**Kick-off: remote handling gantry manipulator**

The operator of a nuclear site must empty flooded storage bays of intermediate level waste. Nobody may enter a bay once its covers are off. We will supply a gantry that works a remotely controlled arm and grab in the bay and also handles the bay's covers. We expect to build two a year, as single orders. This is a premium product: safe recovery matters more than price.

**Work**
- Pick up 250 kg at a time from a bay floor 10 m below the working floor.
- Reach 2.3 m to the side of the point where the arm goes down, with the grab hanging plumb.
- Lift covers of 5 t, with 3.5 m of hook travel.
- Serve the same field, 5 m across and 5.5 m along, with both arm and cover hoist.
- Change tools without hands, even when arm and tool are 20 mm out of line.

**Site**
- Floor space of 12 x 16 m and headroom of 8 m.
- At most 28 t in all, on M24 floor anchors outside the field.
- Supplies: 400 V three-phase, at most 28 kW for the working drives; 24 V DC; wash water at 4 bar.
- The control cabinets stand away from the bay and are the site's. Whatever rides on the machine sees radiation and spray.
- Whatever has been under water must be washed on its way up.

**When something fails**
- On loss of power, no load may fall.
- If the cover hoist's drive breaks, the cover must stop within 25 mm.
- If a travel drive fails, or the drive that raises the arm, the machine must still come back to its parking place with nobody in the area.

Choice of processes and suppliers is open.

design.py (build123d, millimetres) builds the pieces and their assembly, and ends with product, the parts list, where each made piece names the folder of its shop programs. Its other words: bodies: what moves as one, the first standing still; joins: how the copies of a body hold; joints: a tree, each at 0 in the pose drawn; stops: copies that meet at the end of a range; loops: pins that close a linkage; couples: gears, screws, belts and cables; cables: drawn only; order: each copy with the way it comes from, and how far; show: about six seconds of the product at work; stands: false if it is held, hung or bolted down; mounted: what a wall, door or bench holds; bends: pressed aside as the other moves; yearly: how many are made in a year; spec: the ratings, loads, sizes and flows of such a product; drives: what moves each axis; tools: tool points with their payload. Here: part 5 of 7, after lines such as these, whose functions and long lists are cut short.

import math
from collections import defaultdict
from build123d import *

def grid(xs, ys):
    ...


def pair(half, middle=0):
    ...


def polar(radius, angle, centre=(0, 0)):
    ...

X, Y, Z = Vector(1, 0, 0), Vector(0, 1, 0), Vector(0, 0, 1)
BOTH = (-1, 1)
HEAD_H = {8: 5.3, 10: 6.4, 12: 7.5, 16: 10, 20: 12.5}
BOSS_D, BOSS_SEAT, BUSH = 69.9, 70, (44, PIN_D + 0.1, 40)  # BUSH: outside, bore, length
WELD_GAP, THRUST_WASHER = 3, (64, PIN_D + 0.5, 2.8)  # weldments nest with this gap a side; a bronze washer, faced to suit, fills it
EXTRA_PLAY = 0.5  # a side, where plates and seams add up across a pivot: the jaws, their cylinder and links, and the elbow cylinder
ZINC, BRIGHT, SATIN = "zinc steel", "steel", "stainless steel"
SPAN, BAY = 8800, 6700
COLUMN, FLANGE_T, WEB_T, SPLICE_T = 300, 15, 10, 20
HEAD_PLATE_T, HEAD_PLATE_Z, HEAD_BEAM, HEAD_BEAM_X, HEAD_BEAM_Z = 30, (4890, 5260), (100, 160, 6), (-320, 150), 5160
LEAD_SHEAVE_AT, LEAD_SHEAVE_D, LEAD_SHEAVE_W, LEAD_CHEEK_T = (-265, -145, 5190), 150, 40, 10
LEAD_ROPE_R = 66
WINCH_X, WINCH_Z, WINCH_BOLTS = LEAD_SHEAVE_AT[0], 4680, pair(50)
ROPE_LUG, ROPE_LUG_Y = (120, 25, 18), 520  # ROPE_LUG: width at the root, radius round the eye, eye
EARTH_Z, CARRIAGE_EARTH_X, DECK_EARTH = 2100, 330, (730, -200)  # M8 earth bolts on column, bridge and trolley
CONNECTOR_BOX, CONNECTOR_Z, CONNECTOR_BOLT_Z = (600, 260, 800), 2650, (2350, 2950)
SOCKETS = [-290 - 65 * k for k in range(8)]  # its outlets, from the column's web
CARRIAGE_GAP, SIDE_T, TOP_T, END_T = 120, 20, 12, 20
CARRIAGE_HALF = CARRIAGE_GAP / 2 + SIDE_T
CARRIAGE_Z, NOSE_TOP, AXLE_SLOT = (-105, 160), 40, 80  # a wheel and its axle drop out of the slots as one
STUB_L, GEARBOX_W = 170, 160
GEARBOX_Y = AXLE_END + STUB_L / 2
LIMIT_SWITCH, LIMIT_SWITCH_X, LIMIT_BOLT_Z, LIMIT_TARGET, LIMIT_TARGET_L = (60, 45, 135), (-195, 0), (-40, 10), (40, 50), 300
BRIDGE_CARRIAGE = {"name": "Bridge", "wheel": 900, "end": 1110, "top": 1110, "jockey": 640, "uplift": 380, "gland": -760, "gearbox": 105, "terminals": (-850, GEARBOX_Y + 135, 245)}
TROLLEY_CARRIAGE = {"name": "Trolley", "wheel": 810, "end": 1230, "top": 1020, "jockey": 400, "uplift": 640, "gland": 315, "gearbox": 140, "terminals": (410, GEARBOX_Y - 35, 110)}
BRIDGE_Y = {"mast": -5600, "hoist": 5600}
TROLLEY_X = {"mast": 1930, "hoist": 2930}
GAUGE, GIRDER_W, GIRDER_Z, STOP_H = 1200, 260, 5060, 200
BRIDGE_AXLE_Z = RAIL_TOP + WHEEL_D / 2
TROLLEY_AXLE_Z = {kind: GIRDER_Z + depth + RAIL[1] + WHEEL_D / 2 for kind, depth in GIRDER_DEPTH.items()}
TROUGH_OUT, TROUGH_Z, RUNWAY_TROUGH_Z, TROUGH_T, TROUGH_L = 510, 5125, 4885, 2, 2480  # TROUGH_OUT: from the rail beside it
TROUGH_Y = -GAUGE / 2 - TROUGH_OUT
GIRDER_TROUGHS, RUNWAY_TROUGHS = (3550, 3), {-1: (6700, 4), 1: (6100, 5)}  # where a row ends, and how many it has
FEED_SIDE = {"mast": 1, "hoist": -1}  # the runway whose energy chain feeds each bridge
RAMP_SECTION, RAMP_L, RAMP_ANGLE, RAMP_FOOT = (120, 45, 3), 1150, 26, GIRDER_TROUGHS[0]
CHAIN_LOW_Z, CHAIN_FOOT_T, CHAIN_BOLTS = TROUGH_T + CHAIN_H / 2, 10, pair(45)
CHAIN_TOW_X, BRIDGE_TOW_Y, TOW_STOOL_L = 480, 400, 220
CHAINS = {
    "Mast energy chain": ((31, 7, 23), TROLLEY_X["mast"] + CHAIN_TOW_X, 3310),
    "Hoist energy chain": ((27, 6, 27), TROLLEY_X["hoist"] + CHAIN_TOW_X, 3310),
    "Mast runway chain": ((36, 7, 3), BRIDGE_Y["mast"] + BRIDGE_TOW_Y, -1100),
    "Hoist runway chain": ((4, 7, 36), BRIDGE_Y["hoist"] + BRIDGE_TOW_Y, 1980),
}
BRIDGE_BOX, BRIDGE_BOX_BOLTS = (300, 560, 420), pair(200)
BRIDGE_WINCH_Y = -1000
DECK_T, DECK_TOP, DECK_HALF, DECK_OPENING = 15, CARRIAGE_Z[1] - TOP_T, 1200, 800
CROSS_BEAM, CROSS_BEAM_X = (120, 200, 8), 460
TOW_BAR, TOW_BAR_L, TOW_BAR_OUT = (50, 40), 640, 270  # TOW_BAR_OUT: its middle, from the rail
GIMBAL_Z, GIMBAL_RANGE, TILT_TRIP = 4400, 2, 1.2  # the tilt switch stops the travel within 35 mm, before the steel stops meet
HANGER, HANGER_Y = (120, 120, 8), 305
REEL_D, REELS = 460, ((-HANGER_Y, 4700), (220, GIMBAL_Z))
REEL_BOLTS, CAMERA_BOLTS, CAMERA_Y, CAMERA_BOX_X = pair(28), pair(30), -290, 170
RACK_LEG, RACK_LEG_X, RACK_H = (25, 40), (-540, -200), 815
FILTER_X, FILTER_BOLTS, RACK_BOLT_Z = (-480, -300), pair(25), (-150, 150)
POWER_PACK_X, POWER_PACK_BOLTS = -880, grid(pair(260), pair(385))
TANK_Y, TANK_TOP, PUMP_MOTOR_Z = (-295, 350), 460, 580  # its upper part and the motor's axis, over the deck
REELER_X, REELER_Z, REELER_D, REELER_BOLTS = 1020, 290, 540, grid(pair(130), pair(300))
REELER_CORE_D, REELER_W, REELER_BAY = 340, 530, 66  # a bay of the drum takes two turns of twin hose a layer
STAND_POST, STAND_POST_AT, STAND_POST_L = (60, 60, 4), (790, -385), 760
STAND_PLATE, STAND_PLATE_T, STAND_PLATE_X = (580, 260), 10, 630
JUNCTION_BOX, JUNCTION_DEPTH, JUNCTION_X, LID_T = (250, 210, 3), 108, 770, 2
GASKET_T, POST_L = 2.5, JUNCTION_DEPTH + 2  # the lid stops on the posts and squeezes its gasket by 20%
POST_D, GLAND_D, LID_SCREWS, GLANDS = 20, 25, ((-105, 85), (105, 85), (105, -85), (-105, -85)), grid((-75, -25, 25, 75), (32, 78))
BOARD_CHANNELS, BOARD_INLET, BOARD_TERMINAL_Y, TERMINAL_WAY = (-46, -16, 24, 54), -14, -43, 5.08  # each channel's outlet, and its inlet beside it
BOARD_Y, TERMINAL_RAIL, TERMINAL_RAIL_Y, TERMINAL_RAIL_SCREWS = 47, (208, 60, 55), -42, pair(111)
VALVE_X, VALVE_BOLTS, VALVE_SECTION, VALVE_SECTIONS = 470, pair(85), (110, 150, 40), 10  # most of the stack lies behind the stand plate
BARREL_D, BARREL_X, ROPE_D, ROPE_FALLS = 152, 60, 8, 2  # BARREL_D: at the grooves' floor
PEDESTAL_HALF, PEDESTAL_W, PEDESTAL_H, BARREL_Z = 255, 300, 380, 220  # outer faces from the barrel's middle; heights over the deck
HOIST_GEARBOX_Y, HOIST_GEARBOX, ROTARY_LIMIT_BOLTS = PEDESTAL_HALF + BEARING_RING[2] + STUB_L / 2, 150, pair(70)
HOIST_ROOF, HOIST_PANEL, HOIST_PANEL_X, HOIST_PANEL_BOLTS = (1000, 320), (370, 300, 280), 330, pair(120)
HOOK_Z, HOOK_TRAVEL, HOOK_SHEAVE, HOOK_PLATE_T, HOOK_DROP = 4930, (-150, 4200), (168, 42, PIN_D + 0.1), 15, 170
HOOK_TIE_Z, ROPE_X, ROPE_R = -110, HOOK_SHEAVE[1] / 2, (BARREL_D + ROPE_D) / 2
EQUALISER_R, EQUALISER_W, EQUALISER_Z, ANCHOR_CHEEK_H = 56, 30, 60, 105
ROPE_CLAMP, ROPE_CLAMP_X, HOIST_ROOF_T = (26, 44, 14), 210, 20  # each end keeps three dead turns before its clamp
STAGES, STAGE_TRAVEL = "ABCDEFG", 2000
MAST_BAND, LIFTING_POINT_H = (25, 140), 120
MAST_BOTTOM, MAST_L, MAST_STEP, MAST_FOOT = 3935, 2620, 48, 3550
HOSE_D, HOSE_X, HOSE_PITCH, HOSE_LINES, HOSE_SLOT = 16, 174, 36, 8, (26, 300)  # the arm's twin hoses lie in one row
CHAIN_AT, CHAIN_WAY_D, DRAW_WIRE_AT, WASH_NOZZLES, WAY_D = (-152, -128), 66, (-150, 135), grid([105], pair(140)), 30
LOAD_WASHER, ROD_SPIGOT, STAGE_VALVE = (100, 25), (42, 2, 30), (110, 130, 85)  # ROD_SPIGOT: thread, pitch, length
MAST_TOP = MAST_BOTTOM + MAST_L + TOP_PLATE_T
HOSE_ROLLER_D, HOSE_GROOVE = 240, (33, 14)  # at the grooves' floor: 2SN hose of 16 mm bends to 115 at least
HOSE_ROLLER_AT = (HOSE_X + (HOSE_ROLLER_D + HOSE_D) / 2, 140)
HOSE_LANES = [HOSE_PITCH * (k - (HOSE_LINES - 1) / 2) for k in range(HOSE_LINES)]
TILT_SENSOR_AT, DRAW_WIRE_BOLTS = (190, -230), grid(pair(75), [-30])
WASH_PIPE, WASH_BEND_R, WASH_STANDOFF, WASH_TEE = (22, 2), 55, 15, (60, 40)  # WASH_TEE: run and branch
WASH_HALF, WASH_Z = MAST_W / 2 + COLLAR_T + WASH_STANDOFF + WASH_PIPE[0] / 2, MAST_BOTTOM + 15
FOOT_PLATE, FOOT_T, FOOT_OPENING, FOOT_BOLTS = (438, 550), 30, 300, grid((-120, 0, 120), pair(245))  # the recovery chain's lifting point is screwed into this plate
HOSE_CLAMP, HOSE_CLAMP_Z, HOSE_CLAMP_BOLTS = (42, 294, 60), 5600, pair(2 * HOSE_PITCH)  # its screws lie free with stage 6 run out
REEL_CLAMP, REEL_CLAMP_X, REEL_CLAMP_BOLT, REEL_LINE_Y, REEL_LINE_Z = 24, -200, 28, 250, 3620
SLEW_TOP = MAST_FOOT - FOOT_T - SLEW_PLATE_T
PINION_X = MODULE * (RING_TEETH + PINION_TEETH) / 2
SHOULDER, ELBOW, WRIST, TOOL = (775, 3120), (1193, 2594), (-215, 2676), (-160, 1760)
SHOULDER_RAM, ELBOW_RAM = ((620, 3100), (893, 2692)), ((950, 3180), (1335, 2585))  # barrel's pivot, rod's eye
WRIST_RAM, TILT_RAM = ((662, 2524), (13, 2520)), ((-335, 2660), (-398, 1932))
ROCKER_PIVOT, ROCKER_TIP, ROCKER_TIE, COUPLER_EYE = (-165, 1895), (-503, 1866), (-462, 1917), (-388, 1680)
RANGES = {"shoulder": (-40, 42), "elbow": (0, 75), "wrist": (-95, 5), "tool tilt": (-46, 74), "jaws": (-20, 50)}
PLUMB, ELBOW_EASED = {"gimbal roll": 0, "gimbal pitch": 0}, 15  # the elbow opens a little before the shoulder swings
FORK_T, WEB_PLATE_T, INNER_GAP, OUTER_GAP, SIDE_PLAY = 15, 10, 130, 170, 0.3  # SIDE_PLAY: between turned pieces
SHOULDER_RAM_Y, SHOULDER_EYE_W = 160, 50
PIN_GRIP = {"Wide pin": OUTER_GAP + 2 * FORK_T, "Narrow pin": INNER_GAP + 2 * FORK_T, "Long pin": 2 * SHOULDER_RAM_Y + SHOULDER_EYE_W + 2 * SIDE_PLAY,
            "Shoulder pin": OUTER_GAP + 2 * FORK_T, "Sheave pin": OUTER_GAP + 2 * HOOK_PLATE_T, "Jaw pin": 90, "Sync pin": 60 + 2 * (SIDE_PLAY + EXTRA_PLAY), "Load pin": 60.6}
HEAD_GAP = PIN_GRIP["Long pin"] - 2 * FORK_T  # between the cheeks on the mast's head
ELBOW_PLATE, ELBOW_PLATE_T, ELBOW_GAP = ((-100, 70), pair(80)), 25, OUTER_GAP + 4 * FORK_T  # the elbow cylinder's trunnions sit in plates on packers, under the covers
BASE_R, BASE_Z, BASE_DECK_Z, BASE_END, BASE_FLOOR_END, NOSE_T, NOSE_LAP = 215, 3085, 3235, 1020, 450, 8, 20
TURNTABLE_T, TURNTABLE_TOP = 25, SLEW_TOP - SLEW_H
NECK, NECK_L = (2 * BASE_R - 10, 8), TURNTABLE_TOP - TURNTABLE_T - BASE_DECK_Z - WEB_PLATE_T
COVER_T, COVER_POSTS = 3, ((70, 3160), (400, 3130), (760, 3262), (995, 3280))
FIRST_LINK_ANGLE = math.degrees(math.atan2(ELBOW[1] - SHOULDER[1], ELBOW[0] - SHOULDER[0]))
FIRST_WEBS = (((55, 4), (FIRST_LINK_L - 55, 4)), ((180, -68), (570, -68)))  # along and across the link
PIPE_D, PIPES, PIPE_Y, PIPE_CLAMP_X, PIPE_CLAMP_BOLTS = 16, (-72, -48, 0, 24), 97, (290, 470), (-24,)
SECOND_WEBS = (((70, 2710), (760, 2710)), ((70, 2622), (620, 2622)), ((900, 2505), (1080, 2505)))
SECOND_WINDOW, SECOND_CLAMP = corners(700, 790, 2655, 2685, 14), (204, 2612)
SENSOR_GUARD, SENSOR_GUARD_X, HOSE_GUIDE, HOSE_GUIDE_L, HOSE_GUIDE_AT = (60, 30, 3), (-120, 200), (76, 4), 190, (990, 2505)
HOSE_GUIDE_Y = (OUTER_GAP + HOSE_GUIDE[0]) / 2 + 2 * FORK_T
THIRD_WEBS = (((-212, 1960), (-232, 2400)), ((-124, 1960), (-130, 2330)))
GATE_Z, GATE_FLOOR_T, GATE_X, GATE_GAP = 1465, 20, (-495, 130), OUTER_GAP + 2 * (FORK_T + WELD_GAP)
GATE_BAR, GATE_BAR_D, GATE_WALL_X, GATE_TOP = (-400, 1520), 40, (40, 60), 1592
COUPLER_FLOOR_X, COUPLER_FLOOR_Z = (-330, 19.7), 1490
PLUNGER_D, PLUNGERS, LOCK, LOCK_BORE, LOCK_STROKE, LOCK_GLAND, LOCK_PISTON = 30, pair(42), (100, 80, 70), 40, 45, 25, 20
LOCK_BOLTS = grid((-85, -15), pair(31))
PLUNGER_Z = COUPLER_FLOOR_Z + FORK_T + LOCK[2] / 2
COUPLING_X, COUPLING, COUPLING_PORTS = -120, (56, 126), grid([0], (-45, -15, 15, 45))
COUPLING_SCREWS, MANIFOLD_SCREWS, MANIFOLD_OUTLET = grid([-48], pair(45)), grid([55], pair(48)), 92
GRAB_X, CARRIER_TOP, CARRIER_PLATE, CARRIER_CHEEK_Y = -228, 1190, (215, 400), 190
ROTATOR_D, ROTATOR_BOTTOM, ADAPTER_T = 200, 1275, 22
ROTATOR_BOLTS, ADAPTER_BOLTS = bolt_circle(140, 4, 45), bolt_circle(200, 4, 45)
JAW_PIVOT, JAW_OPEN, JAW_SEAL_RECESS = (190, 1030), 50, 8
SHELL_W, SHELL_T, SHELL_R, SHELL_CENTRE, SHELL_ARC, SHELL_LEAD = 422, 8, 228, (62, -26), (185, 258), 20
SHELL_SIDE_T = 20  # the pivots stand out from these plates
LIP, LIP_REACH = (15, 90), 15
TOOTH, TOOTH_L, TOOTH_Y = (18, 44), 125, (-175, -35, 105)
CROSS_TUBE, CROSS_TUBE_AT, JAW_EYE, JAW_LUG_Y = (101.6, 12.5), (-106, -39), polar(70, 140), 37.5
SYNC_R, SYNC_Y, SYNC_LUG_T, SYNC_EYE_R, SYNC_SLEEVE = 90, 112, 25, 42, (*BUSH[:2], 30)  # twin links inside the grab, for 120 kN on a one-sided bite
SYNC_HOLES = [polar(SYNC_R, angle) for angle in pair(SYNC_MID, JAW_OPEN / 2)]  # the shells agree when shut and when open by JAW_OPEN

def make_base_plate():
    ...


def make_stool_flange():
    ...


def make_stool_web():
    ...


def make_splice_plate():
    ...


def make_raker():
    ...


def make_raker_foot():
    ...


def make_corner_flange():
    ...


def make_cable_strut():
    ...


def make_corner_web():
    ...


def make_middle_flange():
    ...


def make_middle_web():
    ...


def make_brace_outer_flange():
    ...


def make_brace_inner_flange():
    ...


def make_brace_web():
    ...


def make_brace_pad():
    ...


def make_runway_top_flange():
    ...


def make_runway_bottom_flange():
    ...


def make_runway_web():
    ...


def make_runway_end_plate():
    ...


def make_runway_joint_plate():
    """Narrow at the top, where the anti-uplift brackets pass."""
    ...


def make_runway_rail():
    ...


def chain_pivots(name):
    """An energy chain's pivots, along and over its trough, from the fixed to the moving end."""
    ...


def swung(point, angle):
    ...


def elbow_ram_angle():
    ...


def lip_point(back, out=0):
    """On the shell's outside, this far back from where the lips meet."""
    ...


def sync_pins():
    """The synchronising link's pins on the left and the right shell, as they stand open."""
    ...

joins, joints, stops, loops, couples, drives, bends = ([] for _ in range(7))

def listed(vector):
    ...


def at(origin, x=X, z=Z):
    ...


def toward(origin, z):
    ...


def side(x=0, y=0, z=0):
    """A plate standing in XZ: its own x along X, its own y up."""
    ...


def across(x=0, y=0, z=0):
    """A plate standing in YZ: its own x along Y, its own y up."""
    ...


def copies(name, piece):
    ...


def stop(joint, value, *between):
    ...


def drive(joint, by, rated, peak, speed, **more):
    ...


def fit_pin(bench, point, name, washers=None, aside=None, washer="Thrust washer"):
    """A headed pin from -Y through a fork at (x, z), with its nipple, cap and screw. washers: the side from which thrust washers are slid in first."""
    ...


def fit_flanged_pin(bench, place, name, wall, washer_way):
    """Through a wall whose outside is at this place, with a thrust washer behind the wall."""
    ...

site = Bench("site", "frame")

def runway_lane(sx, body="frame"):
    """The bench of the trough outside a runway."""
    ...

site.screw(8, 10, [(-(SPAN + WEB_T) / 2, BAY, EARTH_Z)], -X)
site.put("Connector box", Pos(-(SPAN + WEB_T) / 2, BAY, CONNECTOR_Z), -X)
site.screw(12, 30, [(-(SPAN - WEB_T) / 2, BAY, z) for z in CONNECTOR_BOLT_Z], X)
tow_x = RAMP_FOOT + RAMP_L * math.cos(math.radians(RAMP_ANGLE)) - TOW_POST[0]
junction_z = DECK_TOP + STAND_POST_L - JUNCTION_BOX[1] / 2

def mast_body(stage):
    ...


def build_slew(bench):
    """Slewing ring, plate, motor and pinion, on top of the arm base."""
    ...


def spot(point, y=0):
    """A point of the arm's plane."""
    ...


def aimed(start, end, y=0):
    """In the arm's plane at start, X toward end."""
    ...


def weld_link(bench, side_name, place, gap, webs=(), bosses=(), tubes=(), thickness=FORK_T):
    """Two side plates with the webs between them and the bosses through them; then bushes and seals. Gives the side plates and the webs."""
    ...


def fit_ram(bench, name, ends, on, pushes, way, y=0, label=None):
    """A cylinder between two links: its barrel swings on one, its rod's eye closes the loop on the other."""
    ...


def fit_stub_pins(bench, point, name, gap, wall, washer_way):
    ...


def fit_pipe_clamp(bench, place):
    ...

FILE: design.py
def build_grab(tool):
    """Carrier, rotator, shells, synchronising link and cylinder; x = 0 is the rotator's axis."""
    grab = tool.aside("grab", Pos(GRAB_X, 0), "grab carrier")
    top = grab.put("Carrier top", Pos(0, 0, CARRIER_TOP - FORK_T / 2))
    seat_y = SHELL_W / 2 - WELD_GAP - EXTRA_PLAY - JAW_SEAL_RECESS - BUSH[2]
    cheeks = {s: grab.put("Carrier cheek", side(0, s * CARRIER_CHEEK_Y, JAW_PIVOT[1]), -Z, weld=top) for s in BOTH}
    seats = {(x, s): grab.put("Jaw boss", toward((x, s * (seat_y - JAW_SEAL_RECESS), JAW_PIVOT[1]), Y * s), Y * s, weld=cheeks[s]) for x, s in grid(pair(JAW_PIVOT[0]), BOTH)}
    for (x, s), seat in seats.items():
        grab.put("Bush", toward((x, s * seat_y, JAW_PIVOT[1]), Y * s), Y * s, 60, press=seat)
        for y, out in ((seat_y, -Y * s), (seat_y + BUSH[2], Y * s)):
            grab.put("Wiper seal", toward((x, s * y, JAW_PIVOT[1]), out), out, 30)
    rotator = [grab.place("Rotator", Pos(0, 0, GATE_Z - GATE_FLOOR_T), "coupler"), grab.place("Rotator shaft", Pos(0, 0, CARRIER_TOP))]
    grab.step(rotator, Z, 200)
    grab.screw(16, 60, [(x, y, CARRIER_TOP - FORK_T) for x, y in ADAPTER_BOLTS], -Z, grip=FORK_T + ADAPTER_T, nut="Stop nut")
    eyes, pins = {}, sync_pins()
    for sx, body in zip(BOTH, ("left shell", "right shell")):
        pivot = Rot(0, 0, 90 + 90 * sx) * side(-JAW_PIVOT[0], 0, JAW_PIVOT[1]) * Rot(0, 0, -JAW_OPEN)
        shell = grab.aside(body, pivot, body)
        sides = [shell.put("Shell side", Pos(0, 0, -(SHELL_W + SHELL_SIDE_T) / 2))]
        floor = shell.put("Shell plate", Location(), weld=sides[0])
        cross = shell.put("Cross tube", at((*CROSS_TUBE_AT, 0), Z, X), weld=sides[0])
        lug = shell.put("Sync lug", Pos(0, 0, sx * SYNC_Y), weld=cross)
        for z in pair(JAW_LUG_Y):
            shell.put("Jaw lug", Pos(0, 0, z), Y, weld=cross)
        sides.append(shell.put("Shell side", Pos(0, 0, (SHELL_W + SHELL_SIDE_T) / 2), weld=[floor, cross]))
        outward, forward = Vector(*polar(1, SHELL_ARC[1])), Vector(*polar(1, SHELL_ARC[1] + 90))
        lip = shell.put("Shell lip", at((*lip_point(LIP[1] / 2, LIP[0] / 2), 0), Z, outward), outward, weld=[floor, *sides])
        for z in TOOTH_Y:
            shell.put("Tooth", at((*lip_point(15, LIP[0] + TOOTH[0] / 2), z), forward, Z), outward, weld=lip)
        shell.put("Sync sleeve", Pos(*SYNC_HOLES[sx > 0], sx * SYNC_Y - SYNC_SLEEVE[2] / 2), -Z * sx, 40, press=lug)
        if sx > 0:
            links = shell.within(pivot.inverse() * Pos(0, SYNC_Y), "sync link")
            for y in pair((PIN_GRIP["Sync pin"] - FORK_T) / 2):
                links.put("Sync link", aimed(*pins, y), -X, 300)
            fit_pin(links, pins[1], "Sync pin")
        grab.take(shell, X * sx, 600)
        for s in BOTH:
            fit_flanged_pin(grab.within(pivot, body), at((0, 0, s * (SHELL_W / 2 + SHELL_SIDE_T)), X, Z * s) * Rot(0, 0, 90 - 90 * s), "Jaw pivot", SHELL_SIDE_T, Y)
        x, z = swung(JAW_EYE, -JAW_OPEN)
        eyes[sx] = (sx * (JAW_PIVOT[0] - x), JAW_PIVOT[1] + z)
    fit_pin(grab.within(Pos(0, SYNC_Y), "sync link"), pins[0], "Sync pin")
    ram = fit_ram(grab, "Jaw", (eyes[1], eyes[-1]), "right shell", "left shell", -Z)
    for sx, body in zip(BOTH, ("left shell", "right shell")):
        fit_pin(grab.within(body=body), eyes[sx], "Jaw pin", Z, aside=Z * 300)
    grab.joint("rotator", "hinge", "coupler", "grab carrier", (0, 0, CARRIER_TOP), Z)
    grab.joint("jaws", "hinge", "grab carrier", "left shell", (-JAW_PIVOT[0], 0, JAW_PIVOT[1]), -Y, RANGES["jaws"], after=PLUMB)
    grab.joint("right shell", "hinge", "grab carrier", "right shell", (JAW_PIVOT[0], 0, JAW_PIVOT[1]), Y)
    grab.joint("sync link", "hinge", "left shell", "sync link", spot(pins[0], SYNC_Y), Y)
    loops.append({"between": ["sync link", "right shell"], "at": grab.point(*spot(pins[1], SYNC_Y)), "axis": grab.way(Y)})
    drive("rotator", rotator, 900, 1070, 90, brake=False)
    drive("jaws", ram, 5950, 7100, 20)  # shut, 134 kN on a lever of 45: 21 kN at the lips
    tool.take(grab)
    return top


def build_tool(arm):
    """Gate, grab and coupler, locked together."""
    tool = arm.aside("tool", body="coupler")
    carrier = build_grab(tool)
    gate = tool.aside("gate")
    floor = gate.put("Gate floor", Pos(GRAB_X, 0, GATE_Z - GATE_FLOOR_T / 2))
    sides = [gate.put(name, side(*spot(GATE_BAR, y)), weld=floor) for name, y in zip(("Gate side", "Far gate side"), pair((GATE_GAP + FORK_T) / 2))]
    gate.put("Gate wall", across(sum(GATE_WALL_X) / 2, 0, PLUNGER_Z), weld=[floor, *sides])
    gate.put("Gate bar", at(spot(GATE_BAR), Y), -Y, weld=sides)
    gate.put("Gate manifold", Pos(COUPLING_X, 0, GATE_Z))
    gate.screw(8, 30, [(COUPLING_X + x, y, GATE_Z - GATE_FLOOR_T) for x, y in MANIFOLD_SCREWS], -Z, kind="Cap screw")
    tool.take(gate)
    tool.screw(16, 45, [(GRAB_X + x, y, GATE_Z) for x, y in ROTATOR_BOLTS], Z)
    coupler = tool.aside("coupler")
    floor = coupler.put("Coupler floor", Pos(COUPLER_FLOOR_X[1], 0, COUPLER_FLOOR_Z + FORK_T / 2))
    cheeks = [coupler.put(name, side(*spot(TOOL, s * (OUTER_GAP + FORK_T) / 2)), Y * s, weld=floor) for name, s in zip(("Coupler cheek", "Far coupler cheek"), BOTH)]
    coupler.put("Coupler wall", across(COUPLER_FLOOR_X[1] + (GATE_WALL_X[1] - GATE_WALL_X[0]) / 2, 0, PLUNGER_Z), X, weld=cheeks)
    tool.take(coupler, [Vector(*spot(polar(70, 25))), Z * 400], turn={"at": tool.point(*spot(GATE_BAR)), "axis": tool.way(-Y), "angle": 25})
    for name, y in zip(("near lock", "far lock"), PLUNGERS):
        lock = tool.within(Pos(COUPLER_FLOOR_X[1], y, PLUNGER_Z))
        unit = [lock.place("Lock cylinder", Location()), lock.place("Lock plunger", toward((0, 0, 0), X), name)]
        lock.step(unit, [-X * 50, Z * 400], None)
        lock.screw(8, 80, [(a, b, LOCK[2] / 2) for a, b in LOCK_BOLTS], Z, kind="Cap screw")
        lock.joint(name, "slide", "coupler", name, (0, 0, 0), -X, (0, LOCK_STROKE))
        for end in (0, LOCK_STROKE):
            stop(name, end, *unit)
        drive(name, unit, 11500, 13700, 50)
    tool.put("Coupler manifold", Pos(COUPLING_X, 0, COUPLER_FLOOR_Z + FORK_T))
    tool.screw(8, 20, [(COUPLING_X + x, y, COUPLER_FLOOR_Z + FORK_T + 8) for x, y in COUPLING_SCREWS], Z, kind="Cap screw")
    arm.take(tool, -Z, 400)
    return carrier


def build_arm():
    """Built in a stand from the base outward, then lifted to the mast's foot."""
    here = site.within(Pos(TROLLEY_X["mast"], BRIDGE_Y["mast"]), "arm base")
    arm = here.aside("arm")
    cheeks, _ = weld_link(arm, "Base cheek", side(z=BASE_Z), OUTER_GAP, tubes=SHOULDER_RAM[:1])
    floor = arm.put("Base floor", Pos(0, 0, BASE_Z - WEB_PLATE_T / 2), -Z, weld=cheeks)
    nose = arm.put("Base nose", Pos(0, 0, (BASE_Z + BASE_DECK_Z) / 2), -X, weld=floor)
    base_deck = arm.put("Base deck", Pos(0, 0, BASE_DECK_Z + WEB_PLATE_T / 2), weld=[nose, *cheeks])
    roof = arm.put("Base roof", side(), weld=[base_deck, *cheeks])
    neck = arm.put("Base neck", at((0, 0, TURNTABLE_TOP - TURNTABLE_T - NECK_L / 2), Z, X), weld=[base_deck, roof])
    arm.put("Turntable", Pos(0, 0, TURNTABLE_TOP - TURNTABLE_T / 2), weld=neck)
    for s, cheek in zip((1, -1), cheeks):
        packer = arm.put("Elbow packer", side(*spot(ELBOW_RAM[0], s * (ELBOW_GAP - FORK_T) / 2)), Y * s, weld=cheek)
        arm.put("Elbow plate", side(*spot(ELBOW_RAM[0], s * (ELBOW_GAP + ELBOW_PLATE_T) / 2)), Y * s, weld=packer)
        for point in COVER_POSTS:
            arm.put("Cover post", toward(spot(point, s * PIN_GRIP["Wide pin"] / 2), Y * s), Y * s, weld=cheek)
    build_slew(arm)

    first, root = arm.aside("first link", body="first link"), aimed(SHOULDER, ELBOW)
    webs = [[polar(y, FIRST_LINK_ANGLE + 90, polar(x, FIRST_LINK_ANGLE, SHOULDER)) for x, y in ends] for ends in FIRST_WEBS]
    weld_link(first, "First side", root, INNER_GAP, zip(("First back", "First belly"), webs), (SHOULDER, ELBOW), SHOULDER_RAM[1:])
    for x in PIPE_CLAMP_X:
        fit_pipe_clamp(first, root * Pos(x, 0, INNER_GAP / 2 + FORK_T))
    arm.take(first, -Z)
    fit_pin(arm, SHOULDER, "Shoulder pin", -Z, washer="Shoulder thrust washer")

    second = arm.aside("second link", body="second link")
    sides, (second_top, *_) = weld_link(second, "Second side", side(*spot(ELBOW)), OUTER_GAP, zip(("Second top", "Second bottom", "Second tie"), SECOND_WEBS))
    second.put("Sensor guard", Pos(sum(SENSOR_GUARD_X) / 2, 0, SECOND_WEBS[0][0][1] + (WEB_PLATE_T + SENSOR_GUARD[1]) / 2), weld=second_top)
    for s, side_plate in zip((1, -1), sides):
        doubler = second.put("Second doubler", side(*spot(ELBOW, s * (PIN_GRIP["Wide pin"] + FORK_T) / 2)), Y * s, weld=side_plate)
        second.put("Hose guide", Pos(*spot(HOSE_GUIDE_AT, s * HOSE_GUIDE_Y)), Y * s, weld=doubler)
    fit_pipe_clamp(second, side(SECOND_CLAMP[0], -PIN_GRIP["Wide pin"] / 2, SECOND_CLAMP[1] - PIPE_CLAMP_BOLTS[0]))
    arm.take(second, -Z)
    fit_pin(arm.within(body="second link"), ELBOW, "Wide pin", Z)

    third = arm.aside("third link", body="third link")
    weld_link(third, "Third side", side(*spot(WRIST)), INNER_GAP, zip(("Third back", "Third front"), THIRD_WEBS), (WRIST, ROCKER_PIVOT, TOOL))
    arm.take(third, -X)
    fit_pin(arm.within(body="second link"), WRIST, "Wide pin", Z)

    rocker = arm.aside("rocker", body="rocker")
    tie = rocker.put("Tie bar", at(spot(ROCKER_TIE), Y))
    for s in BOTH:
        rocker.put("Rocker side", side(*spot(ROCKER_PIVOT, s * (OUTER_GAP + FORK_T) / 2)), Y * s, weld=tie)
    arm.take(rocker, -X)
    fit_pin(arm.within(body="rocker"), ROCKER_PIVOT, "Wide pin", X)
    link = arm.aside("tilt link", body="tilt link")
    weld_link(link, "Link side", aimed(ROCKER_TIP, COUPLER_EYE), INNER_GAP, bosses=(ROCKER_TIP, COUPLER_EYE), thickness=WEB_PLATE_T)
    arm.take(link, -Z)
    fit_pin(arm.within(body="rocker"), ROCKER_TIP, "Wide pin", -X)
    carrier = build_tool(arm)
    for point in (TOOL, COUPLER_EYE):
        fit_pin(arm.within(body="coupler"), point, "Wide pin", X)

    for name, on, moves, point in (("shoulder", "arm base", "first link", SHOULDER), ("elbow", "first link", "second link", ELBOW),
                                   ("wrist", "second link", "third link", WRIST), ("tool tilt", "third link", "coupler", TOOL)):
        arm.joint(name, "hinge", on, moves, spot(point), -Y, RANGES[name], after=PLUMB if name == "elbow" else {**PLUMB, "elbow": ELBOW_EASED if name == "shoulder" else 0})
    arm.joint("rocker", "hinge", "third link", "rocker", spot(ROCKER_PIVOT), -Y)
    arm.joint("tilt link", "hinge", "rocker", "tilt link", spot(ROCKER_TIP), -Y)
    loops.append({"between": ["tilt link", "coupler"], "at": arm.point(*spot(COUPLER_EYE)), "axis": arm.way(Y)})

    # Ratings at 210 and 250 bar, on each cylinder's lever as drawn, though the levers change as the arm moves.
    lifts = [fit_ram(arm, "Shoulder", SHOULDER_RAM, "arm base", "first link", Y * s, s * SHOULDER_RAM_Y, f"{label} shoulder") for s, label in zip(BOTH, ("near", "far"))]
    fit_pin(arm, SHOULDER_RAM[0], "Long pin")
    fit_pin(arm.within(body="first link"), SHOULDER_RAM[1], "Long pin")
    drive("shoulder", lifts[0], 22000, 26300, 10)
    up_the_slots = [Vector(*spot(polar(250, elbow_ram_angle()))), X * 600]
    drive("elbow", fit_ram(arm, "Elbow", ELBOW_RAM, "arm base", "second link", up_the_slots), 22400, 26700, 12, **{"with": "shoulder"})  # its cylinder spans the shoulder too
    fit_stub_pins(arm, ELBOW_RAM[0], "Trunnion", ELBOW_GAP, ELBOW_PLATE_T, up_the_slots[0].normalized())
    fit_pin(arm.within(body="second link"), ELBOW_RAM[1], "Wide pin", X)
    drive("wrist", fit_ram(arm, "Wrist", WRIST_RAM, "second link", "third link", [-Z * 150, -Y * 500]), 14000, 16800, 15)
    fit_stub_pins(arm.within(body="second link"), WRIST_RAM[0], "Stub pin", OUTER_GAP, FORK_T, -Z)
    fit_pin(arm.within(body="third link"), WRIST_RAM[1], "Narrow pin", -Z)
    drive("tool tilt", fit_ram(arm, "Tilt", TILT_RAM, "third link", "rocker", [Z * 40, -X * 400]), 12000, 14500, 20)
    fit_pin(arm.within(body="third link"), TILT_RAM[0], "Narrow pin", -X)
    fit_pin(arm.within(body="rocker"), TILT_RAM[1], "Wide pin", Z)

    cover_y = PIN_GRIP["Wide pin"] / 2 + POST_L
    for s in BOTH:
        arm.put("Base cover", side(0, s * (cover_y + COVER_T / 2), BASE_Z), Y * s, 100)
        arm.screw(8, 16, [spot(p, s * (cover_y + COVER_T)) for p in COVER_POSTS], Y * s, kind="Button screw")
    here.take(arm, [-Z * 100, Y * 2500])
    here.screw(16, 45, [(x, y, SLEW_TOP) for x, y in FOOT_BOLTS], -Z, body=mast_body(len(STAGES) - 1))
    return carrier


grab_top = build_arm()


# ---------------------------------------------------------------- Cables, hoses and ropes

ROPE, EARTH, WATER = "steel", "#7fae2b rubber", "blue rubber"
TROLLEY_BODY = {"mast": "trolley", "hoist": "crab"}
MAIN_D, RECOVERY_D, WATER_D, WINCH_CABLE_D = 32, 16, 13, 12
CHAIN_LANES = {MAIN_D: 25, RECOVERY_D: -45, WATER_D: -63}  # from an energy chain's middle
cables = []


def lay(d, *legs, finish="black rubber", bend=None, wound=()):
    """A cable round corner points; each leg is (bench, points), and every corner is rounded. wound: its turns on a drum before the first leg."""
    marks = [(bench.body, Vector(bench.point(*point))) for bench, points in legs for point in points]
    through = [*wound, (*marks[0], marks[1][1] - marks[0][1])]
    for (_, before), (body, corner), (_, after) in zip(marks, marks[1:], marks[2:]):
        inward, outward = corner - before, after - corner
        cut = min(bend or 6 * d, inward.length / (1 if before == marks[0][1] else 2), outward.length / (1 if after == marks[-1][1] else 2))
        if (corner - inward.normalized() * cut - through[-1][1]).length > d:
            through.append((body, corner - inward.normalized() * cut, inward))
        through.append((body, corner + outward.normalized() * cut, outward))
    if (marks[-1][1] - through[-1][1]).length > 1:
        through.append((*marks[-1], marks[-1][1] - marks[-2][1]))
    cables.append({"d": d, "finish": finish, "through": [[body, [round(v, 1) for v in point], listed(way.normalized())] for body, point, way in through]})


def riding(kind, body):
    """From a trolley's middle, with heights over the floor."""
    return site.within(Pos(TROLLEY_X[kind], BRIDGE_Y[kind]), body)


def around(centre, radius, start, end, count=3):
    """The corner points that lay a cable round a roller."""
    step = (end - start) / count
    return [polar(radius / math.cos(math.radians(step / 2)), start + step * (k + 0.5), centre) for k in range(count)]


def from_connector(socket, d, x):
    """Up from the connector box to a place at x, just before a far column. To the right side a cable goes round both columns, cleated along the end beam's web."""
    start, low, outside = SOCKETS[socket] - (SPAN + WEB_T) / 2, 4380 + 45 * (socket % 4), BAY + COLUMN / 2 + 40
    rise = [(start, BAY, CONNECTOR_Z + CONNECTOR_BOX[2] / 2 + 30), (start, BAY, low - 600)]
    half = [(4200, outside, low), (3900, outside, low + 320), (3600, BAY + (WEB_T + d) / 2, low + 320)]
    over = [(start, outside, low - 300), (start, outside, low), *((-a, b, c) for a, b, c in half), *half[::-1], (x, outside, low)]
    return rise + (over if x > 0 else []) + [(x, BAY - 250, low)]


def through_chain(name, lane, towed, y):
    """The legs along an energy chain, at this distance from its middle; lane is its trough's bench."""
    pivots, ((low, bend, _), tow, _) = chain_pivots(name), CHAINS[name]
    return [(lane, [(x, y, z) for x, z in pivots[:1] + pivots[low:low + bend + 1]]), (lane.within(body=towed), [(tow + 130, y, pivots[-1][1])])]


def along_runway(kind, d, rise):
    """The legs from the site into a runway's trough, through its energy chain and on to the bridge. rise gives the way up to a place at x."""
    sx, name, y = FEED_SIDE[kind], f"{kind.capitalize()} runway chain", CHAIN_LANES[d]
    lane, mouth, foot, floor = runway_lane(sx), RUNWAY_TROUGHS[sx][0] + 220, CHAINS[name][2], TROUGH_T + d / 2
    *chain, (towed, [(end, _, high)]) = through_chain(name, lane, f"{kind} bridge", y)
    under = [(mouth, y, -300)] if mouth > BAY else []
    return [(site, rise(sx * (SPAN / 2 + TROUGH_OUT) - y)), (lane, under + [(mouth, y, floor), (foot + 500, y, floor), (foot + 200, y, CHAIN_LOW_Z)]), *chain, (towed, [(end + 270 - sx * y, y, high)])]

def wire_gantry(kind, socket):
    """Main supply to the bridge box, recovery supply over the tow arm, and the bridge's own wiring.
    Gives a function that leads a cable from the bridge box to the trolley, the recovery supply's legs, and a function for its route."""
    bridge, box_z, box_end = site.within(Pos(0, BRIDGE_Y[kind]), f"{kind} bridge"), BRIDGE_AXLE_Z + CARRIAGE_Z[1], -BRIDGE_BOX[1] / 2
    motor_x, motor_y, motor_z = SPAN / 2 - GEARBOX_Y - 170, -BRIDGE_CARRIAGE["wheel"], BRIDGE_AXLE_Z + 275

    def to_side(sx, d):
        """From the side that is fed to this one, on the far girder's bottom flange."""
        half = [(4250, 800, box_z + 100), (3950, 800, GIRDER_Z + 140), (3600, 690, GIRDER_Z + FLANGE_T + d / 2)]
        return [(-sx * x, y, z) for x, y, z in half] + [(sx * x, y, z) for x, y, z in half[::-1]] if sx != FEED_SIDE[kind] else []

    def along_girder(lane):
        y, height = -790 - 35 * lane, box_z + 170 + 25 * lane
        return [(-SPAN / 2 + 30, box_end, height), (-SPAN / 2 + 30, y, height), (-3740 + 35 * lane, y, height), (-3740 + 35 * lane, y, TROUGH_Z + 14), (3450 - 40 * lane, y, TROUGH_Z + 14)]

    def cross_chain(y):
        return through_chain(f"{kind.capitalize()} energy chain", bridge.within(Pos(0, TROUGH_Y, TROUGH_Z)), TROLLEY_BODY[kind], y)

    def to_trolley(lane):
        y = 84 - 24 * lane
        *run, (_, beside, low) = along_girder(lane)
        turn, high = 3780 - 25 * lane, TROUGH_Z + 170 + 20 * lane
        loop = [(3150, beside, low), (3400, beside, high), (turn, beside, high), (turn, TROUGH_Y + y, high), (3520, TROUGH_Y + y, TROUGH_Z + CHAIN_LOW_Z)]
        return [(bridge, run + loop), *cross_chain(y)]

    def by_tow_arm(d, rise):
        """From the site over the tow arm, and down the duct into the trolley's energy chain."""
        y, slope = CHAIN_LANES[d], math.tan(math.radians(RAMP_ANGLE))
        duct = [(x, TROUGH_Y + y + 20, TROUGH_Z + 25 + (x - RAMP_FOOT) * slope) for x in (tow_x + 190, RAMP_FOOT - 10)]
        arm_x, arm_z = tow_x - y, duct[0][2] + 370
        tow = [(arm_x, 800 - y, box_z + 150), (arm_x, 800 - y, arm_z), (arm_x, TROUGH_Y + 60, arm_z), (*duct[0][:2], arm_z - 120)]
        return [*along_runway(kind, d, rise), (bridge, to_side(1, d) + tow + duct), *cross_chain(y)]

    into_box = [(-SPAN / 2, y, box_z + 340) for y in (800, -box_end)]
    lay(MAIN_D, *along_runway(kind, MAIN_D, lambda x: from_connector(socket, MAIN_D, x)), (bridge, to_side(-1, MAIN_D) + into_box))
    lay(14, (bridge, [(-SPAN / 2 + 55, box_end, box_z + 290), (-SPAN / 2 + 55, motor_y, box_z + 290), (-motor_x, motor_y, box_z + 290), (-motor_x, motor_y, motor_z)]))
    lay(14, (bridge, along_girder(0) + [(motor_x, -790, TROUGH_Z + 14), (motor_x, -760, motor_z - 30), (motor_x, motor_y + 50, motor_z - 30)]))
    lay(WINCH_CABLE_D, (bridge, [(-SPAN / 2 - 20, box_end, box_z + 250), (-SPAN / 2 - 20, BRIDGE_WINCH_Y + 55, box_z + 250)]))
    lay(8, (bridge, [(-SPAN / 2, BRIDGE_WINCH_Y + 10, box_z + 174)]), (riding(kind, TROLLEY_BODY[kind]), [(CHAIN_TOW_X - TOW_BAR[0] / 2, BRIDGE_WINCH_Y + 10, TROLLEY_AXLE_Z[kind] + 185)]), finish=ROPE)
    for s in BOTH:
        wire_jacks(bridge.within(Pos(s * SPAN / 2, 0, BRIDGE_AXLE_Z) * Rot(0, 0, 90)), BRIDGE_CARRIAGE, s)
    lay(6, (bridge, [(-SPAN / 2, CARRIAGE_EARTH_X, box_z + HEAD_H[8]), (-SPAN / 2, CARRIAGE_EARTH_X, box_z + 70), (-SPAN / 2, -box_end, box_z + 70)]), finish=EARTH)
    return to_trolley, by_tow_arm(RECOVERY_D, lambda x: from_connector(socket + 1, RECOVERY_D, x)), by_tow_arm


def wire_jacks(bench, carriage, drive_side):
    """From the gearmotor's terminals through the gland to both jockey jacks."""
    (x, y, z), gland, over = carriage["terminals"], carriage["gland"], BRIDGE_CARRIAGE["terminals"][2]
    jack = math.copysign(carriage["jockey"], gland)
    outside = [(x, drive_side * y, z)] + [(gland, drive_side * y, height) for height in sorted({z, over})]
    lay(8, (bench, outside + [(gland, 0, over), (gland, 0, 80), (jack + math.copysign(45, gland - jack), 0, 80)]))
    lay(8, (bench, [(x, 0, 40) for x in pair(carriage["jockey"] - 45)]))


def wire_travel_motors(bench, kind, supply):
    """Both cross-travel motors hang on one inverter; the far one is fed across the deck. The limit switches report by the near one's terminals."""
    x, y, z = TROLLEY_CARRIAGE["wheel"] - 340, GAUGE / 2 + GEARBOX_Y, TROLLEY_AXLE_Z[kind]
    lay(18, *supply, (bench, [(720, -1000, z + 150), (640, -y, z + 200), (x + 60, -y, z + 105)]))
    lay(14, (bench, [(x - 60, -y, z + 105), (-100, -y + 80, z + 185), (-150, -460, z + 185), (-700, -460, z + 185), (-1220, -400, z + 185), (-1220, 400, z + 185), (-700, 460, z + 185), (-150, 460, z + 185), (-100, y - 80, z + 185), (x - 60, y, z + 105)]))
    (left, right), half, switch_y = LIMIT_SWITCH_X, LIMIT_SWITCH[0] / 2, -GAUGE / 2 - CARRIAGE_HALF - LIMIT_SWITCH[1] / 2
    lay(6, (bench, [(left + half, switch_y, z), (right - half, switch_y, z)]))
    lay(6, (bench, [(right + half, switch_y, z), (x, switch_y, z), (x, switch_y, z + 105), (x, 50 - y, z + 105)]))
    for s in BOTH:
        wire_jacks(bench.within(Pos(0, s * GAUGE / 2, z)), TROLLEY_CARRIAGE, s)
    lay(6, (bench, [(*DECK_EARTH, z + DECK_TOP + HEAD_H[8]), (*DECK_EARTH, z + 220), (DECK_EARTH[0], 40 - y, z + 220), (DECK_EARTH[0], 40 - y, z + TROLLEY_CARRIAGE["gearbox"])]), finish=EARTH)


def wire_mast_trolley():
    trolley, head, foot = (riding("mast", body) for body in ("trolley", mast_body(0), mast_body(len(STAGES) - 1)))
    to_trolley, recovery, by_tow_arm = wire_gantry("mast", 0)
    wire_travel_motors(trolley, "mast", to_trolley(1))
    deck_z, box_y, box_z = TROLLEY_AXLE_Z["mast"] + DECK_TOP, STAND_POST_AT[1] - STAND_POST[0] / 2 - STAND_PLATE_T, TROLLEY_AXLE_Z["mast"] + junction_z
    port_z, valve_side, valve_face = MAST_TOP + 115, -STAGE_VALVE[0] / 2, -STAGE_VALVE[1] / 2

    def service_loop(y):
        return [(820, -1050, 5790), (1000, y, 5920), (1130, y, 6030), (940, y, 6130), (600, y + 60, 6190)]

    def from_terminals(gland, z):
        """Out through a gland and down to this height. The back row of glands serves the lower deck of terminals."""
        (x, depth), (_, width, high), rail_z = GLANDS[gland], TERMINAL_RAIL, box_z + TERMINAL_RAIL_Y
        terminal = (box_y - high, rail_z) if depth > high else (box_y - depth, rail_z - width / 2)
        return [(JUNCTION_X + x, *p) for p in (terminal, (box_y - depth, box_z - 90), (box_y - depth, box_z - 125), (box_y - depth, z))]

    lay(22, *to_trolley(2), (trolley, service_loop(-800) + [(380, -500, 6190), (-600, -500, 6190), *((POWER_PACK_X, y, deck_z + PUMP_MOTOR_Z) for y in (-480, -210))]), bend=200)
    for lane, y, gland in ((3, -770, 5), (4, -745, 7)):  # valves and 24 V; sensors and video
        lay(16, *to_trolley(lane), (trolley, service_loop(y)[:-1] + from_terminals(gland, 6200)[::-1]), bend=200)
    lay(RECOVERY_D, *recovery, (trolley, service_loop(-830) + [(330, -480, 6330)]), (head, [(-70, -480, 6700), (-70, -480, MAST_TOP + 350), (-70, -HEAD_GAP / 2 - 50, MAST_TOP + 350)]), bend=200)
    for x in (JUNCTION_X + outlet + aside + TERMINAL_WAY / 2 for outlet in BOARD_CHANNELS for aside in (BOARD_INLET, 0)):  # a pair of 1 mm2 from the rail to each of the board's terminals
        lay(4, (trolley, [(x, box_y - 16, box_z + TERMINAL_RAIL_Y + TERMINAL_RAIL[1] / 2), (x, box_y - 16, box_z + BOARD_Y + BOARD_TERMINAL_Y - 5)]))
    lay(14, (trolley, from_terminals(1, 6270) + [(VALVE_X + 90, box_y - 90, 6270), (VALVE_X + 90, box_y - 90, box_z - 71)]))
    rise = from_terminals(0, 6260)
    lay(14, (trolley, rise + [(rise[-1][0], -330, z) for z in (6260, port_z)]), (head, [(35, -280, port_z), (35, valve_face, port_z)]))
    rise = from_terminals(2, 6260)
    lay(12, (trolley, rise + [(rise[-1][0], -290, z) for z in (6260, port_z)]), (head, [(*TILT_SENSOR_AT, port_z), (*TILT_SENSOR_AT, MAST_TOP + 45)]))
    washer_z = MAST_TOP + LOAD_WASHER[1] / 2
    lay(6, (head, [(-LOAD_WASHER[0] / 2, 0, washer_z), (-100, 0, washer_z), (-100, 0, port_z), (valve_side, 0, port_z)]))
    lay(6, (head, [(DRAW_WIRE_AT[0] + 60, 57, port_z), (valve_side, 57, port_z)]))
    down = [(440, -400, 6150), (370, -365, 6000), (370, -365, 4680), (300, -430, 4620)]
    lay(12, (trolley, from_terminals(3, 6220) + down + [(CAMERA_BOX_X, -430, 4560), (CAMERA_BOX_X, -430, GIMBAL_Z + 30)]))
    for x in pair(CROSS_BEAM_X):
        lay(8, (trolley, [(CAMERA_BOX_X, -430, GIMBAL_Z - 30), (CAMERA_BOX_X, -430, 4260), (x, -430, 4230), (x, CAMERA_Y - 55, 4230)]))
    hub_x, drum_x, union_z = -CROSS_BEAM_X - HANGER[0] / 2 - 270, -CROSS_BEAM_X - HANGER[0] / 2 - 160, deck_z + REELER_Z
    (near_y, near_z), (far_y, far_z) = REELS
    lay(12, (trolley, from_terminals(6, union_z + 32) + [(REELER_X, box_y - 32, union_z + 32), (REELER_X, -345, union_z + 32)]))
    lay(14, (trolley, from_terminals(4, 6170) + [(440, -430, 6100), (-340, -400, 6100), (-370, -365, 5950), (-370, -365, 5040), (-370, -420, 4960), (hub_x - 90, -420, 4960), (hub_x - 90, near_y, near_z), (hub_x, near_y, near_z)]))
    lay(HOSE_D, (trolley, [(VALVE_X - 35, box_y - 25, box_z - 75), (VALVE_X - 35, box_y - 25, 6250), (330, -380, 6135), (-370, -380, 6135), (-370, -340, 5950), (-370, -340, 4980),
                           (-370, -445, 4925), (hub_x - 130, -445, 4925), (hub_x - 130, far_y, far_z), (hub_x, far_y, far_z)]))  # the slew motor's twin hose
    for s, (y, z) in zip(BOTH, REELS):
        lay(10, (trolley, [(drum_x, y - s * 136, z), (drum_x, y - s * 136, 4120)]), (foot, [(x, s * out, REEL_LINE_Z) for x, out in ((REEL_CLAMP_X - 80, REEL_LINE_Y), (PINION_X, REEL_LINE_Y), (PINION_X, 56))]))

    face, filter_z = -(GAUGE + RACK_LEG[0]) / 2, deck_z + TOP_T + RACK_H - 55
    lay(25, (trolley, [(POWER_PACK_X + 200, -220, deck_z + TANK_TOP), (POWER_PACK_X + 200, -220, filter_z), (FILTER_X[0], -400, filter_z), (FILTER_X[0], face + 80, filter_z)]))
    lay(19, (trolley, [(FILTER_X[0] + 38, face + 50, filter_z), (FILTER_X[1] - 38, face + 50, filter_z)]), finish=ROPE)
    lay(25, (trolley, [(FILTER_X[1], face + 80, filter_z), (FILTER_X[1], -400, filter_z), (150, -400, box_z), (250, box_y - 60, box_z), (VALVE_X - 55, box_y - 60, box_z)]))
    for o in (0, 35):  # the return, and the lowering pump's line
        lay(25, (trolley, [(VALVE_X + o, box_y - 60, box_z - 75), (VALVE_X + o, box_y - 60, 6240 - o), (300, -450 - o, 6050 - o), (-480, -450 - o, 6050 - o),
                           (POWER_PACK_X + 200 - 2 * o, -420 - o, 6050 - o), (POWER_PACK_X + 200 - 2 * o, -295, 6050 - o)]))
    for o in (0, 35):  # the mast cylinder's two hoses
        lay(19, (trolley, [(VALVE_X, box_y - 40 - o, box_z + 75), (VALVE_X, box_y - 40 - o, 6780 + o)]), (head, [(200, -430 - o, 6820 + o), (-o, -350 - o, port_z), (-o, valve_face, port_z)]))
    lay(32, (trolley, [(VALVE_X, box_y - 110, box_z), (VALVE_X, box_y - 260, box_z), (REELER_X, -620, union_z), (REELER_X, -345, union_z)]))
    lay(32, (head, [(*CHAIN_AT, MAST_TOP + 165)]), (foot, [(*CHAIN_AT, MAST_FOOT + LIFTING_POINT_H)]), finish=ROPE)  # the recovery chain
    lay(2, (head, [(*DRAW_WIRE_AT, MAST_TOP)]), (foot, [(*DRAW_WIRE_AT, MAST_FOOT + HEAD_H[8])]), finish=ROPE)  # the draw wire ends in a fixed lead of 2 m, so it uses 1 to 13 m of its 15

    def from_tap(x):
        """The site's wash water comes up the far right column."""
        return [((SPAN + WEB_T) / 2, BAY, 1600), (SPAN / 2 + 200, BAY, 1600), (SPAN / 2 + 200, BAY, 4000), (x, BAY - 250, 4300)]

    lay(WATER_D, *by_tow_arm(WATER_D, from_tap), (trolley, service_loop(-860)[:2] + [(REELER_X - 30, -620, union_z - 20), (REELER_X - 30, -345, union_z - 20)]), finish=WATER, bend=200)
    for s, nozzle in zip(BOTH, WASH_NOZZLES):
        x, high = REELER_X - 20 * s, MAST_TOP + 410 - 20 * s
        lay(WATER_D, (trolley, [(x, 455, union_z), (x, 570 - 10 * s, union_z), (500, 480, 6300 - 20 * s)]), (head, [(200, 330, high), (*nozzle, high), (*nozzle, MAST_TOP + 45)]), finish=WATER)
    lay(WATER_D, (trolley, [(REELER_X, 455, union_z - 25), (REELER_X, 540, union_z - 25), (420, 420, 6000), (370, 365, 5900), (370, 365, 4650), (370, 470, 4560), (590, 470, 4520)]),
        (head, [(590, 0, WASH_Z), (WASH_HALF + WASH_TEE[1], 0, WASH_Z)]), finish=WATER)


def wire_crab():
    crab, hook = riding("hoist", "crab"), riding("hoist", "hook")
    to_trolley, recovery, _ = wire_gantry("hoist", 6)
    wire_travel_motors(crab, "hoist", to_trolley(1))
    deck_z = TROLLEY_AXLE_Z["hoist"] + DECK_TOP
    panel_z, panel_x, barrel_z = deck_z + PEDESTAL_H + HOIST_ROOF_T + 100, HOIST_PANEL_X + HOIST_PANEL[0] / 2, deck_z + BARREL_Z
    for y, supply in ((-100, to_trolley(2)), (-50, recovery)):
        lay(16, *supply, (crab, [(800 + y, -1000, deck_z + 60), (800 + y, y, deck_z + 200), (800 + y, y, panel_z), (panel_x, y, panel_z)]))
    motor_x = BARREL_X + HOIST_GEARBOX_Y
    lay(16, (crab, [(motor_x, HOIST_PANEL[1] / 2, panel_z), (motor_x, 320, panel_z), (motor_x, 320, barrel_z + 115)]))
    pin_z, limit_x = deck_z + EQUALISER_Z, BARREL_X - HOIST_GEARBOX_Y - GEARBOX_W / 2 - 92
    lay(8, (crab, [(BARREL_X, -ROPE_R - PIN_GRIP["Load pin"] / 2 - 40, pin_z), (BARREL_X, -230, pin_z), (BARREL_X, -230, panel_z), (200, -230, panel_z), (200, -HOIST_PANEL[1] / 2, panel_z)]))
    lay(10, (crab, [(limit_x, 0, barrel_z + 50), (limit_x, 0, panel_z - 70), (panel_x - HOIST_PANEL[0], 0, panel_z - 70)]))
    for s in BOTH:
        x = BARREL_X + s * ROPE_X
        for start in ([(x, ROPE_R, barrel_z)], [(BARREL_X + s * run, -ROPE_R, pin_z + EQUALISER_R) for run in (1, EQUALISER_R)]):
            lay(ROPE_D, (crab, start), (hook, [(x, start[0][1], HOOK_Z - ROPE_R), (x, 0, HOOK_Z - ROPE_R)]), finish=ROPE, bend=ROPE_R)


def reeler_turns(d, width):
    """With the mast drawn up, a line's bay holds a dead turn and the mast's whole travel: 13 m, in five layers of twin hose.
    Gives each turn's radius and its place across the bay."""
    abreast, turns = REELER_BAY // width, []
    while sum(math.tau * radius for radius, _ in turns[1:]) < STAGE_TRAVEL * (len(STAGES) - 1):
        layer, place = divmod(len(turns), abreast)
        turns.append(((REELER_CORE_D + d) / 2 + d * layer, (-1) ** layer * width * (place - (abreast - 1) / 2)))
    return turns


def plumb_arm():
    """Seven twin hoses and the sensor cable go down the mast."""
    trolley, head, foot, base, first, second, third, coupler, carrier = (riding("mast", body) for body in (
        "trolley", mast_body(0), mast_body(len(STAGES) - 1), "arm base", "first link", "second link", "third link", "coupler", "grab carrier"))
    near_shoulder, shoulder, elbow, wrist, tilt, jaw = (riding("mast", f"{name} barrel") for name in ("near shoulder", "far shoulder", "elbow", "wrist", "tilt", "jaw"))
    drum, roller = (REELER_X, TROLLEY_AXLE_Z["mast"] + DECK_TOP + REELER_Z), (HOSE_ROLLER_AT[0], MAST_TOP + HOSE_ROLLER_AT[1])

    def down_mast(k, d, *legs, width=HOSE_GROOVE[0], bend=None):
        """Off its bay of the reeler, over its groove in the roller, in two rows through the slewing ring, and on along these legs."""
        row, place = divmod(k, 4)
        lane, x, y = HOSE_LANES[2 * place + row], 20 * row - 10, 20 * place - 30
        turns = [(radius, lane * REELER_BAY / HOSE_PITCH - aside * math.copysign(1, lane)) for radius, aside in reeler_turns(d, width)]
        (last_r, last_y), roller_r = turns[-1], (HOSE_ROLLER_D + d) / 2
        leaves = math.degrees(math.atan2(roller[1] - drum[1], roller[0] - drum[0]) - math.acos((last_r - roller_r) / math.dist(drum, roller)))
        wound = [(trolley.body, Vector(trolley.point(*spot(polar(radius, leaves + angle, drum), turn_y))), Vector(spot(polar(1, leaves + angle + 90))))
                 for radius, turn_y in turns for angle in range(0, 360, 60)]
        lay(d, (trolley, [spot(polar(last_r, leaves, drum), last_y)]), (head, [spot(p, lane) for p in around(roller, roller_r, leaves, 180)]),
            (foot, [(HOSE_X, lane, HOSE_CLAMP_Z), (HOSE_X, lane, 3880), (x, y, 3560)]), (base, [(x, y, 3150 + 20 * row)]), *legs, bend=bend, wound=wound)

    def on_first(along, offset, y):
        return spot(polar(offset, FIRST_LINK_ANGLE + 90, polar(along, FIRST_LINK_ANGLE, SHOULDER)), y)

    def over_shoulder(k, s):
        o = 18 * k
        return [(base, [(450 - o, 110 * s, 3232 + o), (650 + o, 110 * s, 3232 + o), (690 + o, 118 * s, 3080)]), (first, [on_first(130, PIPES[k], 110 * s), on_first(200, PIPES[k], PIPE_Y * s)])]

    def round_elbow(k, s):
        o, (dy, dz) = 18 * k, grid(pair(10), pair(10))[k]
        y, z = HOSE_GUIDE_Y * s + dy, HOSE_GUIDE_AT[1] + dz
        return [(first, [on_first(490, PIPES[k], PIPE_Y * s), on_first(540, PIPES[k], 124 * s)]), (second, [(1150 + o, y, 2610), (1150 + o, y, z), (860, y, z), (680, y, 2680 + dz)])]

    onward, clamp_y = [], -PIPE_Y - (OUTER_GAP - INNER_GAP) / 2
    for k, offset in enumerate(PIPES):  # locks, rotator, jaws and tool tilt
        x, z = 300 - 18 * k, SECOND_CLAMP[1] - PIPE_CLAMP_BOLTS[0] + offset
        pipe = [(SECOND_CLAMP[0] + run, clamp_y, z) for run in (80, -65)]
        down_mast(k, HOSE_D, (base, [(x, 20 * k - 30, 3150), (x, -150, 3150 + 9 * k)]), *over_shoulder(k, -1))
        lay(PIPE_D, (first, [on_first(along, offset, -PIPE_Y) for along in (200, 490)]), finish=SATIN)
        lay(HOSE_D, *round_elbow(k, -1), (second, [(450, clamp_y, z), pipe[0]]), bend=200)
        lay(PIPE_D, (second, pipe), finish=SATIN)
        onward.append((second, [pipe[1], (20, clamp_y - 15, z)]))
    lock_top, manifold_top = PLUNGER_Z + LOCK[2] / 2, COUPLER_FLOOR_Z + FORK_T + 55
    for k, (x, y, z) in enumerate([(-25, PLUNGERS[0], lock_top), *((COUPLING_X, y, manifold_top) for y in pair(15))]):
        o = 20 * k
        lay(HOSE_D, onward[k], (third, [(-240 - o, -125, 2530 + o), (-260 - o, -125, 2330), (-190 - o, -125, 2170 - o / 2), (-70, -130, 2090 - 1.3 * o), (80 - o, -60, 1946)]),
            (coupler, [(-o - 10, y, 1780), (x, y, z + 90), (x, y, z)]), bend=200)
    lay(10, (coupler, [(-50, y, lock_top + z) for y, z in zip(sorted(2 * PLUNGERS), (0, 60, 60, 0))]))
    lay(HOSE_D, onward[3], (third, [(-240, -148, 2600), (-390, -110, 2500)]), (tilt, [(-480, -20, 2600), (-392, 0, 2605)]), bend=200)
    down_mast(4, HOSE_D, (base, [(200, -30, 3170), (220, -165, 3170), (475, -165, 3180), (475, -160, 2950)]), (near_shoulder, [(640, -SHOULDER_RAM_Y, 2825), (715, -SHOULDER_RAM_Y, 2875)]), bend=150)
    lay(HOSE_D, (near_shoulder, [(690, -SHOULDER_RAM_Y, 2912), (620, -SHOULDER_RAM_Y, 2865)]), (shoulder, [(620, SHOULDER_RAM_Y, 2865), (690, SHOULDER_RAM_Y, 2912)]))
    down_mast(5, HOSE_D, (base, [(330, -10, 3170), (450, -10, 3265), (740, -10, 3265)]), (elbow, [(862, -10, 3206)]))
    down_mast(7, HOSE_D, (base, [(200, 30, 3170), (200, 150, 3170)]), *over_shoulder(1, 1), *round_elbow(1, 1), (wrist, [(400, HOSE_GUIDE_Y, 2522), (400, 52, 2522)]))
    # The stroke sensors' cable loops through each cylinder's terminals to the next
    down_mast(6, 10, (base, [(330, 10, 3170), (450, 10, 3265), (740, 10, 3265)]), (elbow, [(862, 10, 3206)]), width=10)
    lay(10, (elbow, [(866, 25, 3209)]), (base, [(740, 25, 3265), (450, 25, 3265), (340, 25, 3170), (250, 25, 3170), (250, 125, 3170), (450, 135, 3230), (560, 135, 3250), (660, 160, 3220), (720, 160, 3180)]),
        (shoulder, [(760, 160, 3061), (720, 160, 3034)]))
    lay(10, (shoulder, [(742, 160, 3001), (790, 160, 3033)]), (first, [(900, 100, 2980), (1060, 95, 2770)]), (second, [(1120, 128, 2660), (800, 125, 2600), (600, 125, 2600), (370, 117, 2522)]), (wrist, [(370, 52, 2522)]), bend=200)
    lay(10, (wrist, [(340, 52, 2522)]), (second, [(340, 117, 2522), (240, 112, 2600), (80, 110, 2600), (95, 60, 2330), (20, 30, 2190)]), (third, [(-95, 30, 2290), (-60, 0, 2420), (-120, 0, 2500)]), (tilt, [(-290, 0, 2590)]), bend=200)
    outlet = COUPLING_X + MANIFOLD_OUTLET
    for y in pair(11):  # these stay with the tool
        lay(13, (coupler, [(outlet, y, GATE_Z - GATE_FLOOR_T), (outlet, y, 1395), (105, 3 * y, 1395), (105, 3 * y, 1290), (-50, 3 * y, 1290), (-50, 3 * y, 1400), (-110, 3 * y, 1400)]), bend=200)
    lay(13, (carrier, [(GRAB_X + 60, 35, 1240), (GRAB_X + 250, 110, 1250), (GRAB_X + 250, -10, 1215)]), (jaw, [(GRAB_X + 125, 0, 1205), (GRAB_X + 125, 0, 1152)]), bend=200)


def rig_runway_winches():
    """The near winches' cables are cleated along the runways' webs, and step out round the joint plates."""
    for socket, (sx, sy) in zip((5, 4, 3, 2), grid(BOTH, BOTH)):
        x, y, kind = sx * (SPAN / 2 - WINCH_X), sy * (BAY + COLUMN / 2), "mast" if sy < 0 else "hoist"
        web = sx * (SPAN + WEB_T + WINCH_CABLE_D) / 2
        half = [(x, BAY - 500, WINCH_Z), (web, BAY - 900, WINCH_Z + 40), (web, 400, WINCH_Z + 40), (web + sx * 170, 150, WINCH_Z + 40)]
        run = half + [(a, -b, c) for a, b, c in half[::-1]] if sy < 0 else [(x, BAY - 300, WINCH_Z)]
        lay(WINCH_CABLE_D, (site, from_connector(socket, WINCH_CABLE_D, x + sx * 60 * (sy < 0)) + run + [(x, y - sy * 290, WINCH_Z)]))
        x, sheave_y, top = sx * (SPAN / 2 - LEAD_SHEAVE_AT[0]), y + sy * (HEAD_PLATE_T + HEAD_BEAM[0] / 2 + LEAD_SHEAVE_AT[1] + LEAD_ROPE_R), LEAD_SHEAVE_AT[2] + LEAD_ROPE_R
        lug = (x, sy * (ROPE_LUG_Y + ROPE_LUG[1]), top)
        lay(8, (site, [(x, y - sy * 56, WINCH_Z), (x, sheave_y, top - 250), (x, sheave_y, top), (x, sheave_y - sy * 250, top)]), (site.within(Pos(0, BRIDGE_Y[kind]), f"{kind} bridge"), [lug]), finish=ROPE, bend=LEAD_ROPE_R)


wire_mast_trolley()
wire_crab()
plumb_arm()
rig_runway_winches()
lay(6, (site, [(-(SPAN + WEB_T) / 2 - HEAD_H[8], BAY, EARTH_Z), (-SPAN / 2 - 245, BAY, EARTH_Z), (-SPAN / 2 - 245, BAY, CONNECTOR_Z - CONNECTOR_BOX[2] / 2)]), finish=EARTH)


if __name__ == "__main__":
    assembly = Compound(children=[
        *copies("Base plate", make_base_plate()),  # Base plate
        *copies("Stool flange", make_stool_flange()),  # Stool flange
        *copies("Stool web", make_stool_web()),  # Stool web
        *copies("Splice plate", make_splice_plate()),  # Splice plate
        *copies("Raker", make_raker()),  # Raker
        *copies("Raker foot", make_raker_foot()),  # Raker foot
        *copies("Corner flange", make_corner_flange()),  # Corner flange
        *copies("Cable strut", make_cable_strut()),  # Cable strut
        *copies("Corner web", make_corner_web()),  # Corner web
        *copies("Middle flange", make_middle_flange()),  # Middle flange
        *copies("Middle web", make_middle_web()),  # Middle web
        *copies("Brace outer flange", make_brace_outer_flange()),  # Brace outer flange
        *copies("Brace inner flange", make_brace_inner_flange()),  # Brace inner flange
        *copies("Brace web", make_brace_web()),  # Brace web
        *copies("Brace pad", make_brace_pad()),  # Brace pad
        *copies("Runway top flange", make_runway_top_flange()),  # Runway top flange
        *copies("Runway bottom flange", make_runway_bottom_flange()),  # Runway bottom flange
        *copies("Runway web", make_runway_web()),  # Runway web
        *copies("Runway end plate", make_runway_end_plate()),  # Runway end plate
        *copies("Runway joint plate", make_runway_joint_plate()),  # Runway joint plate
        *copies("Runway rail", make_runway_rail()),  # Runway rail
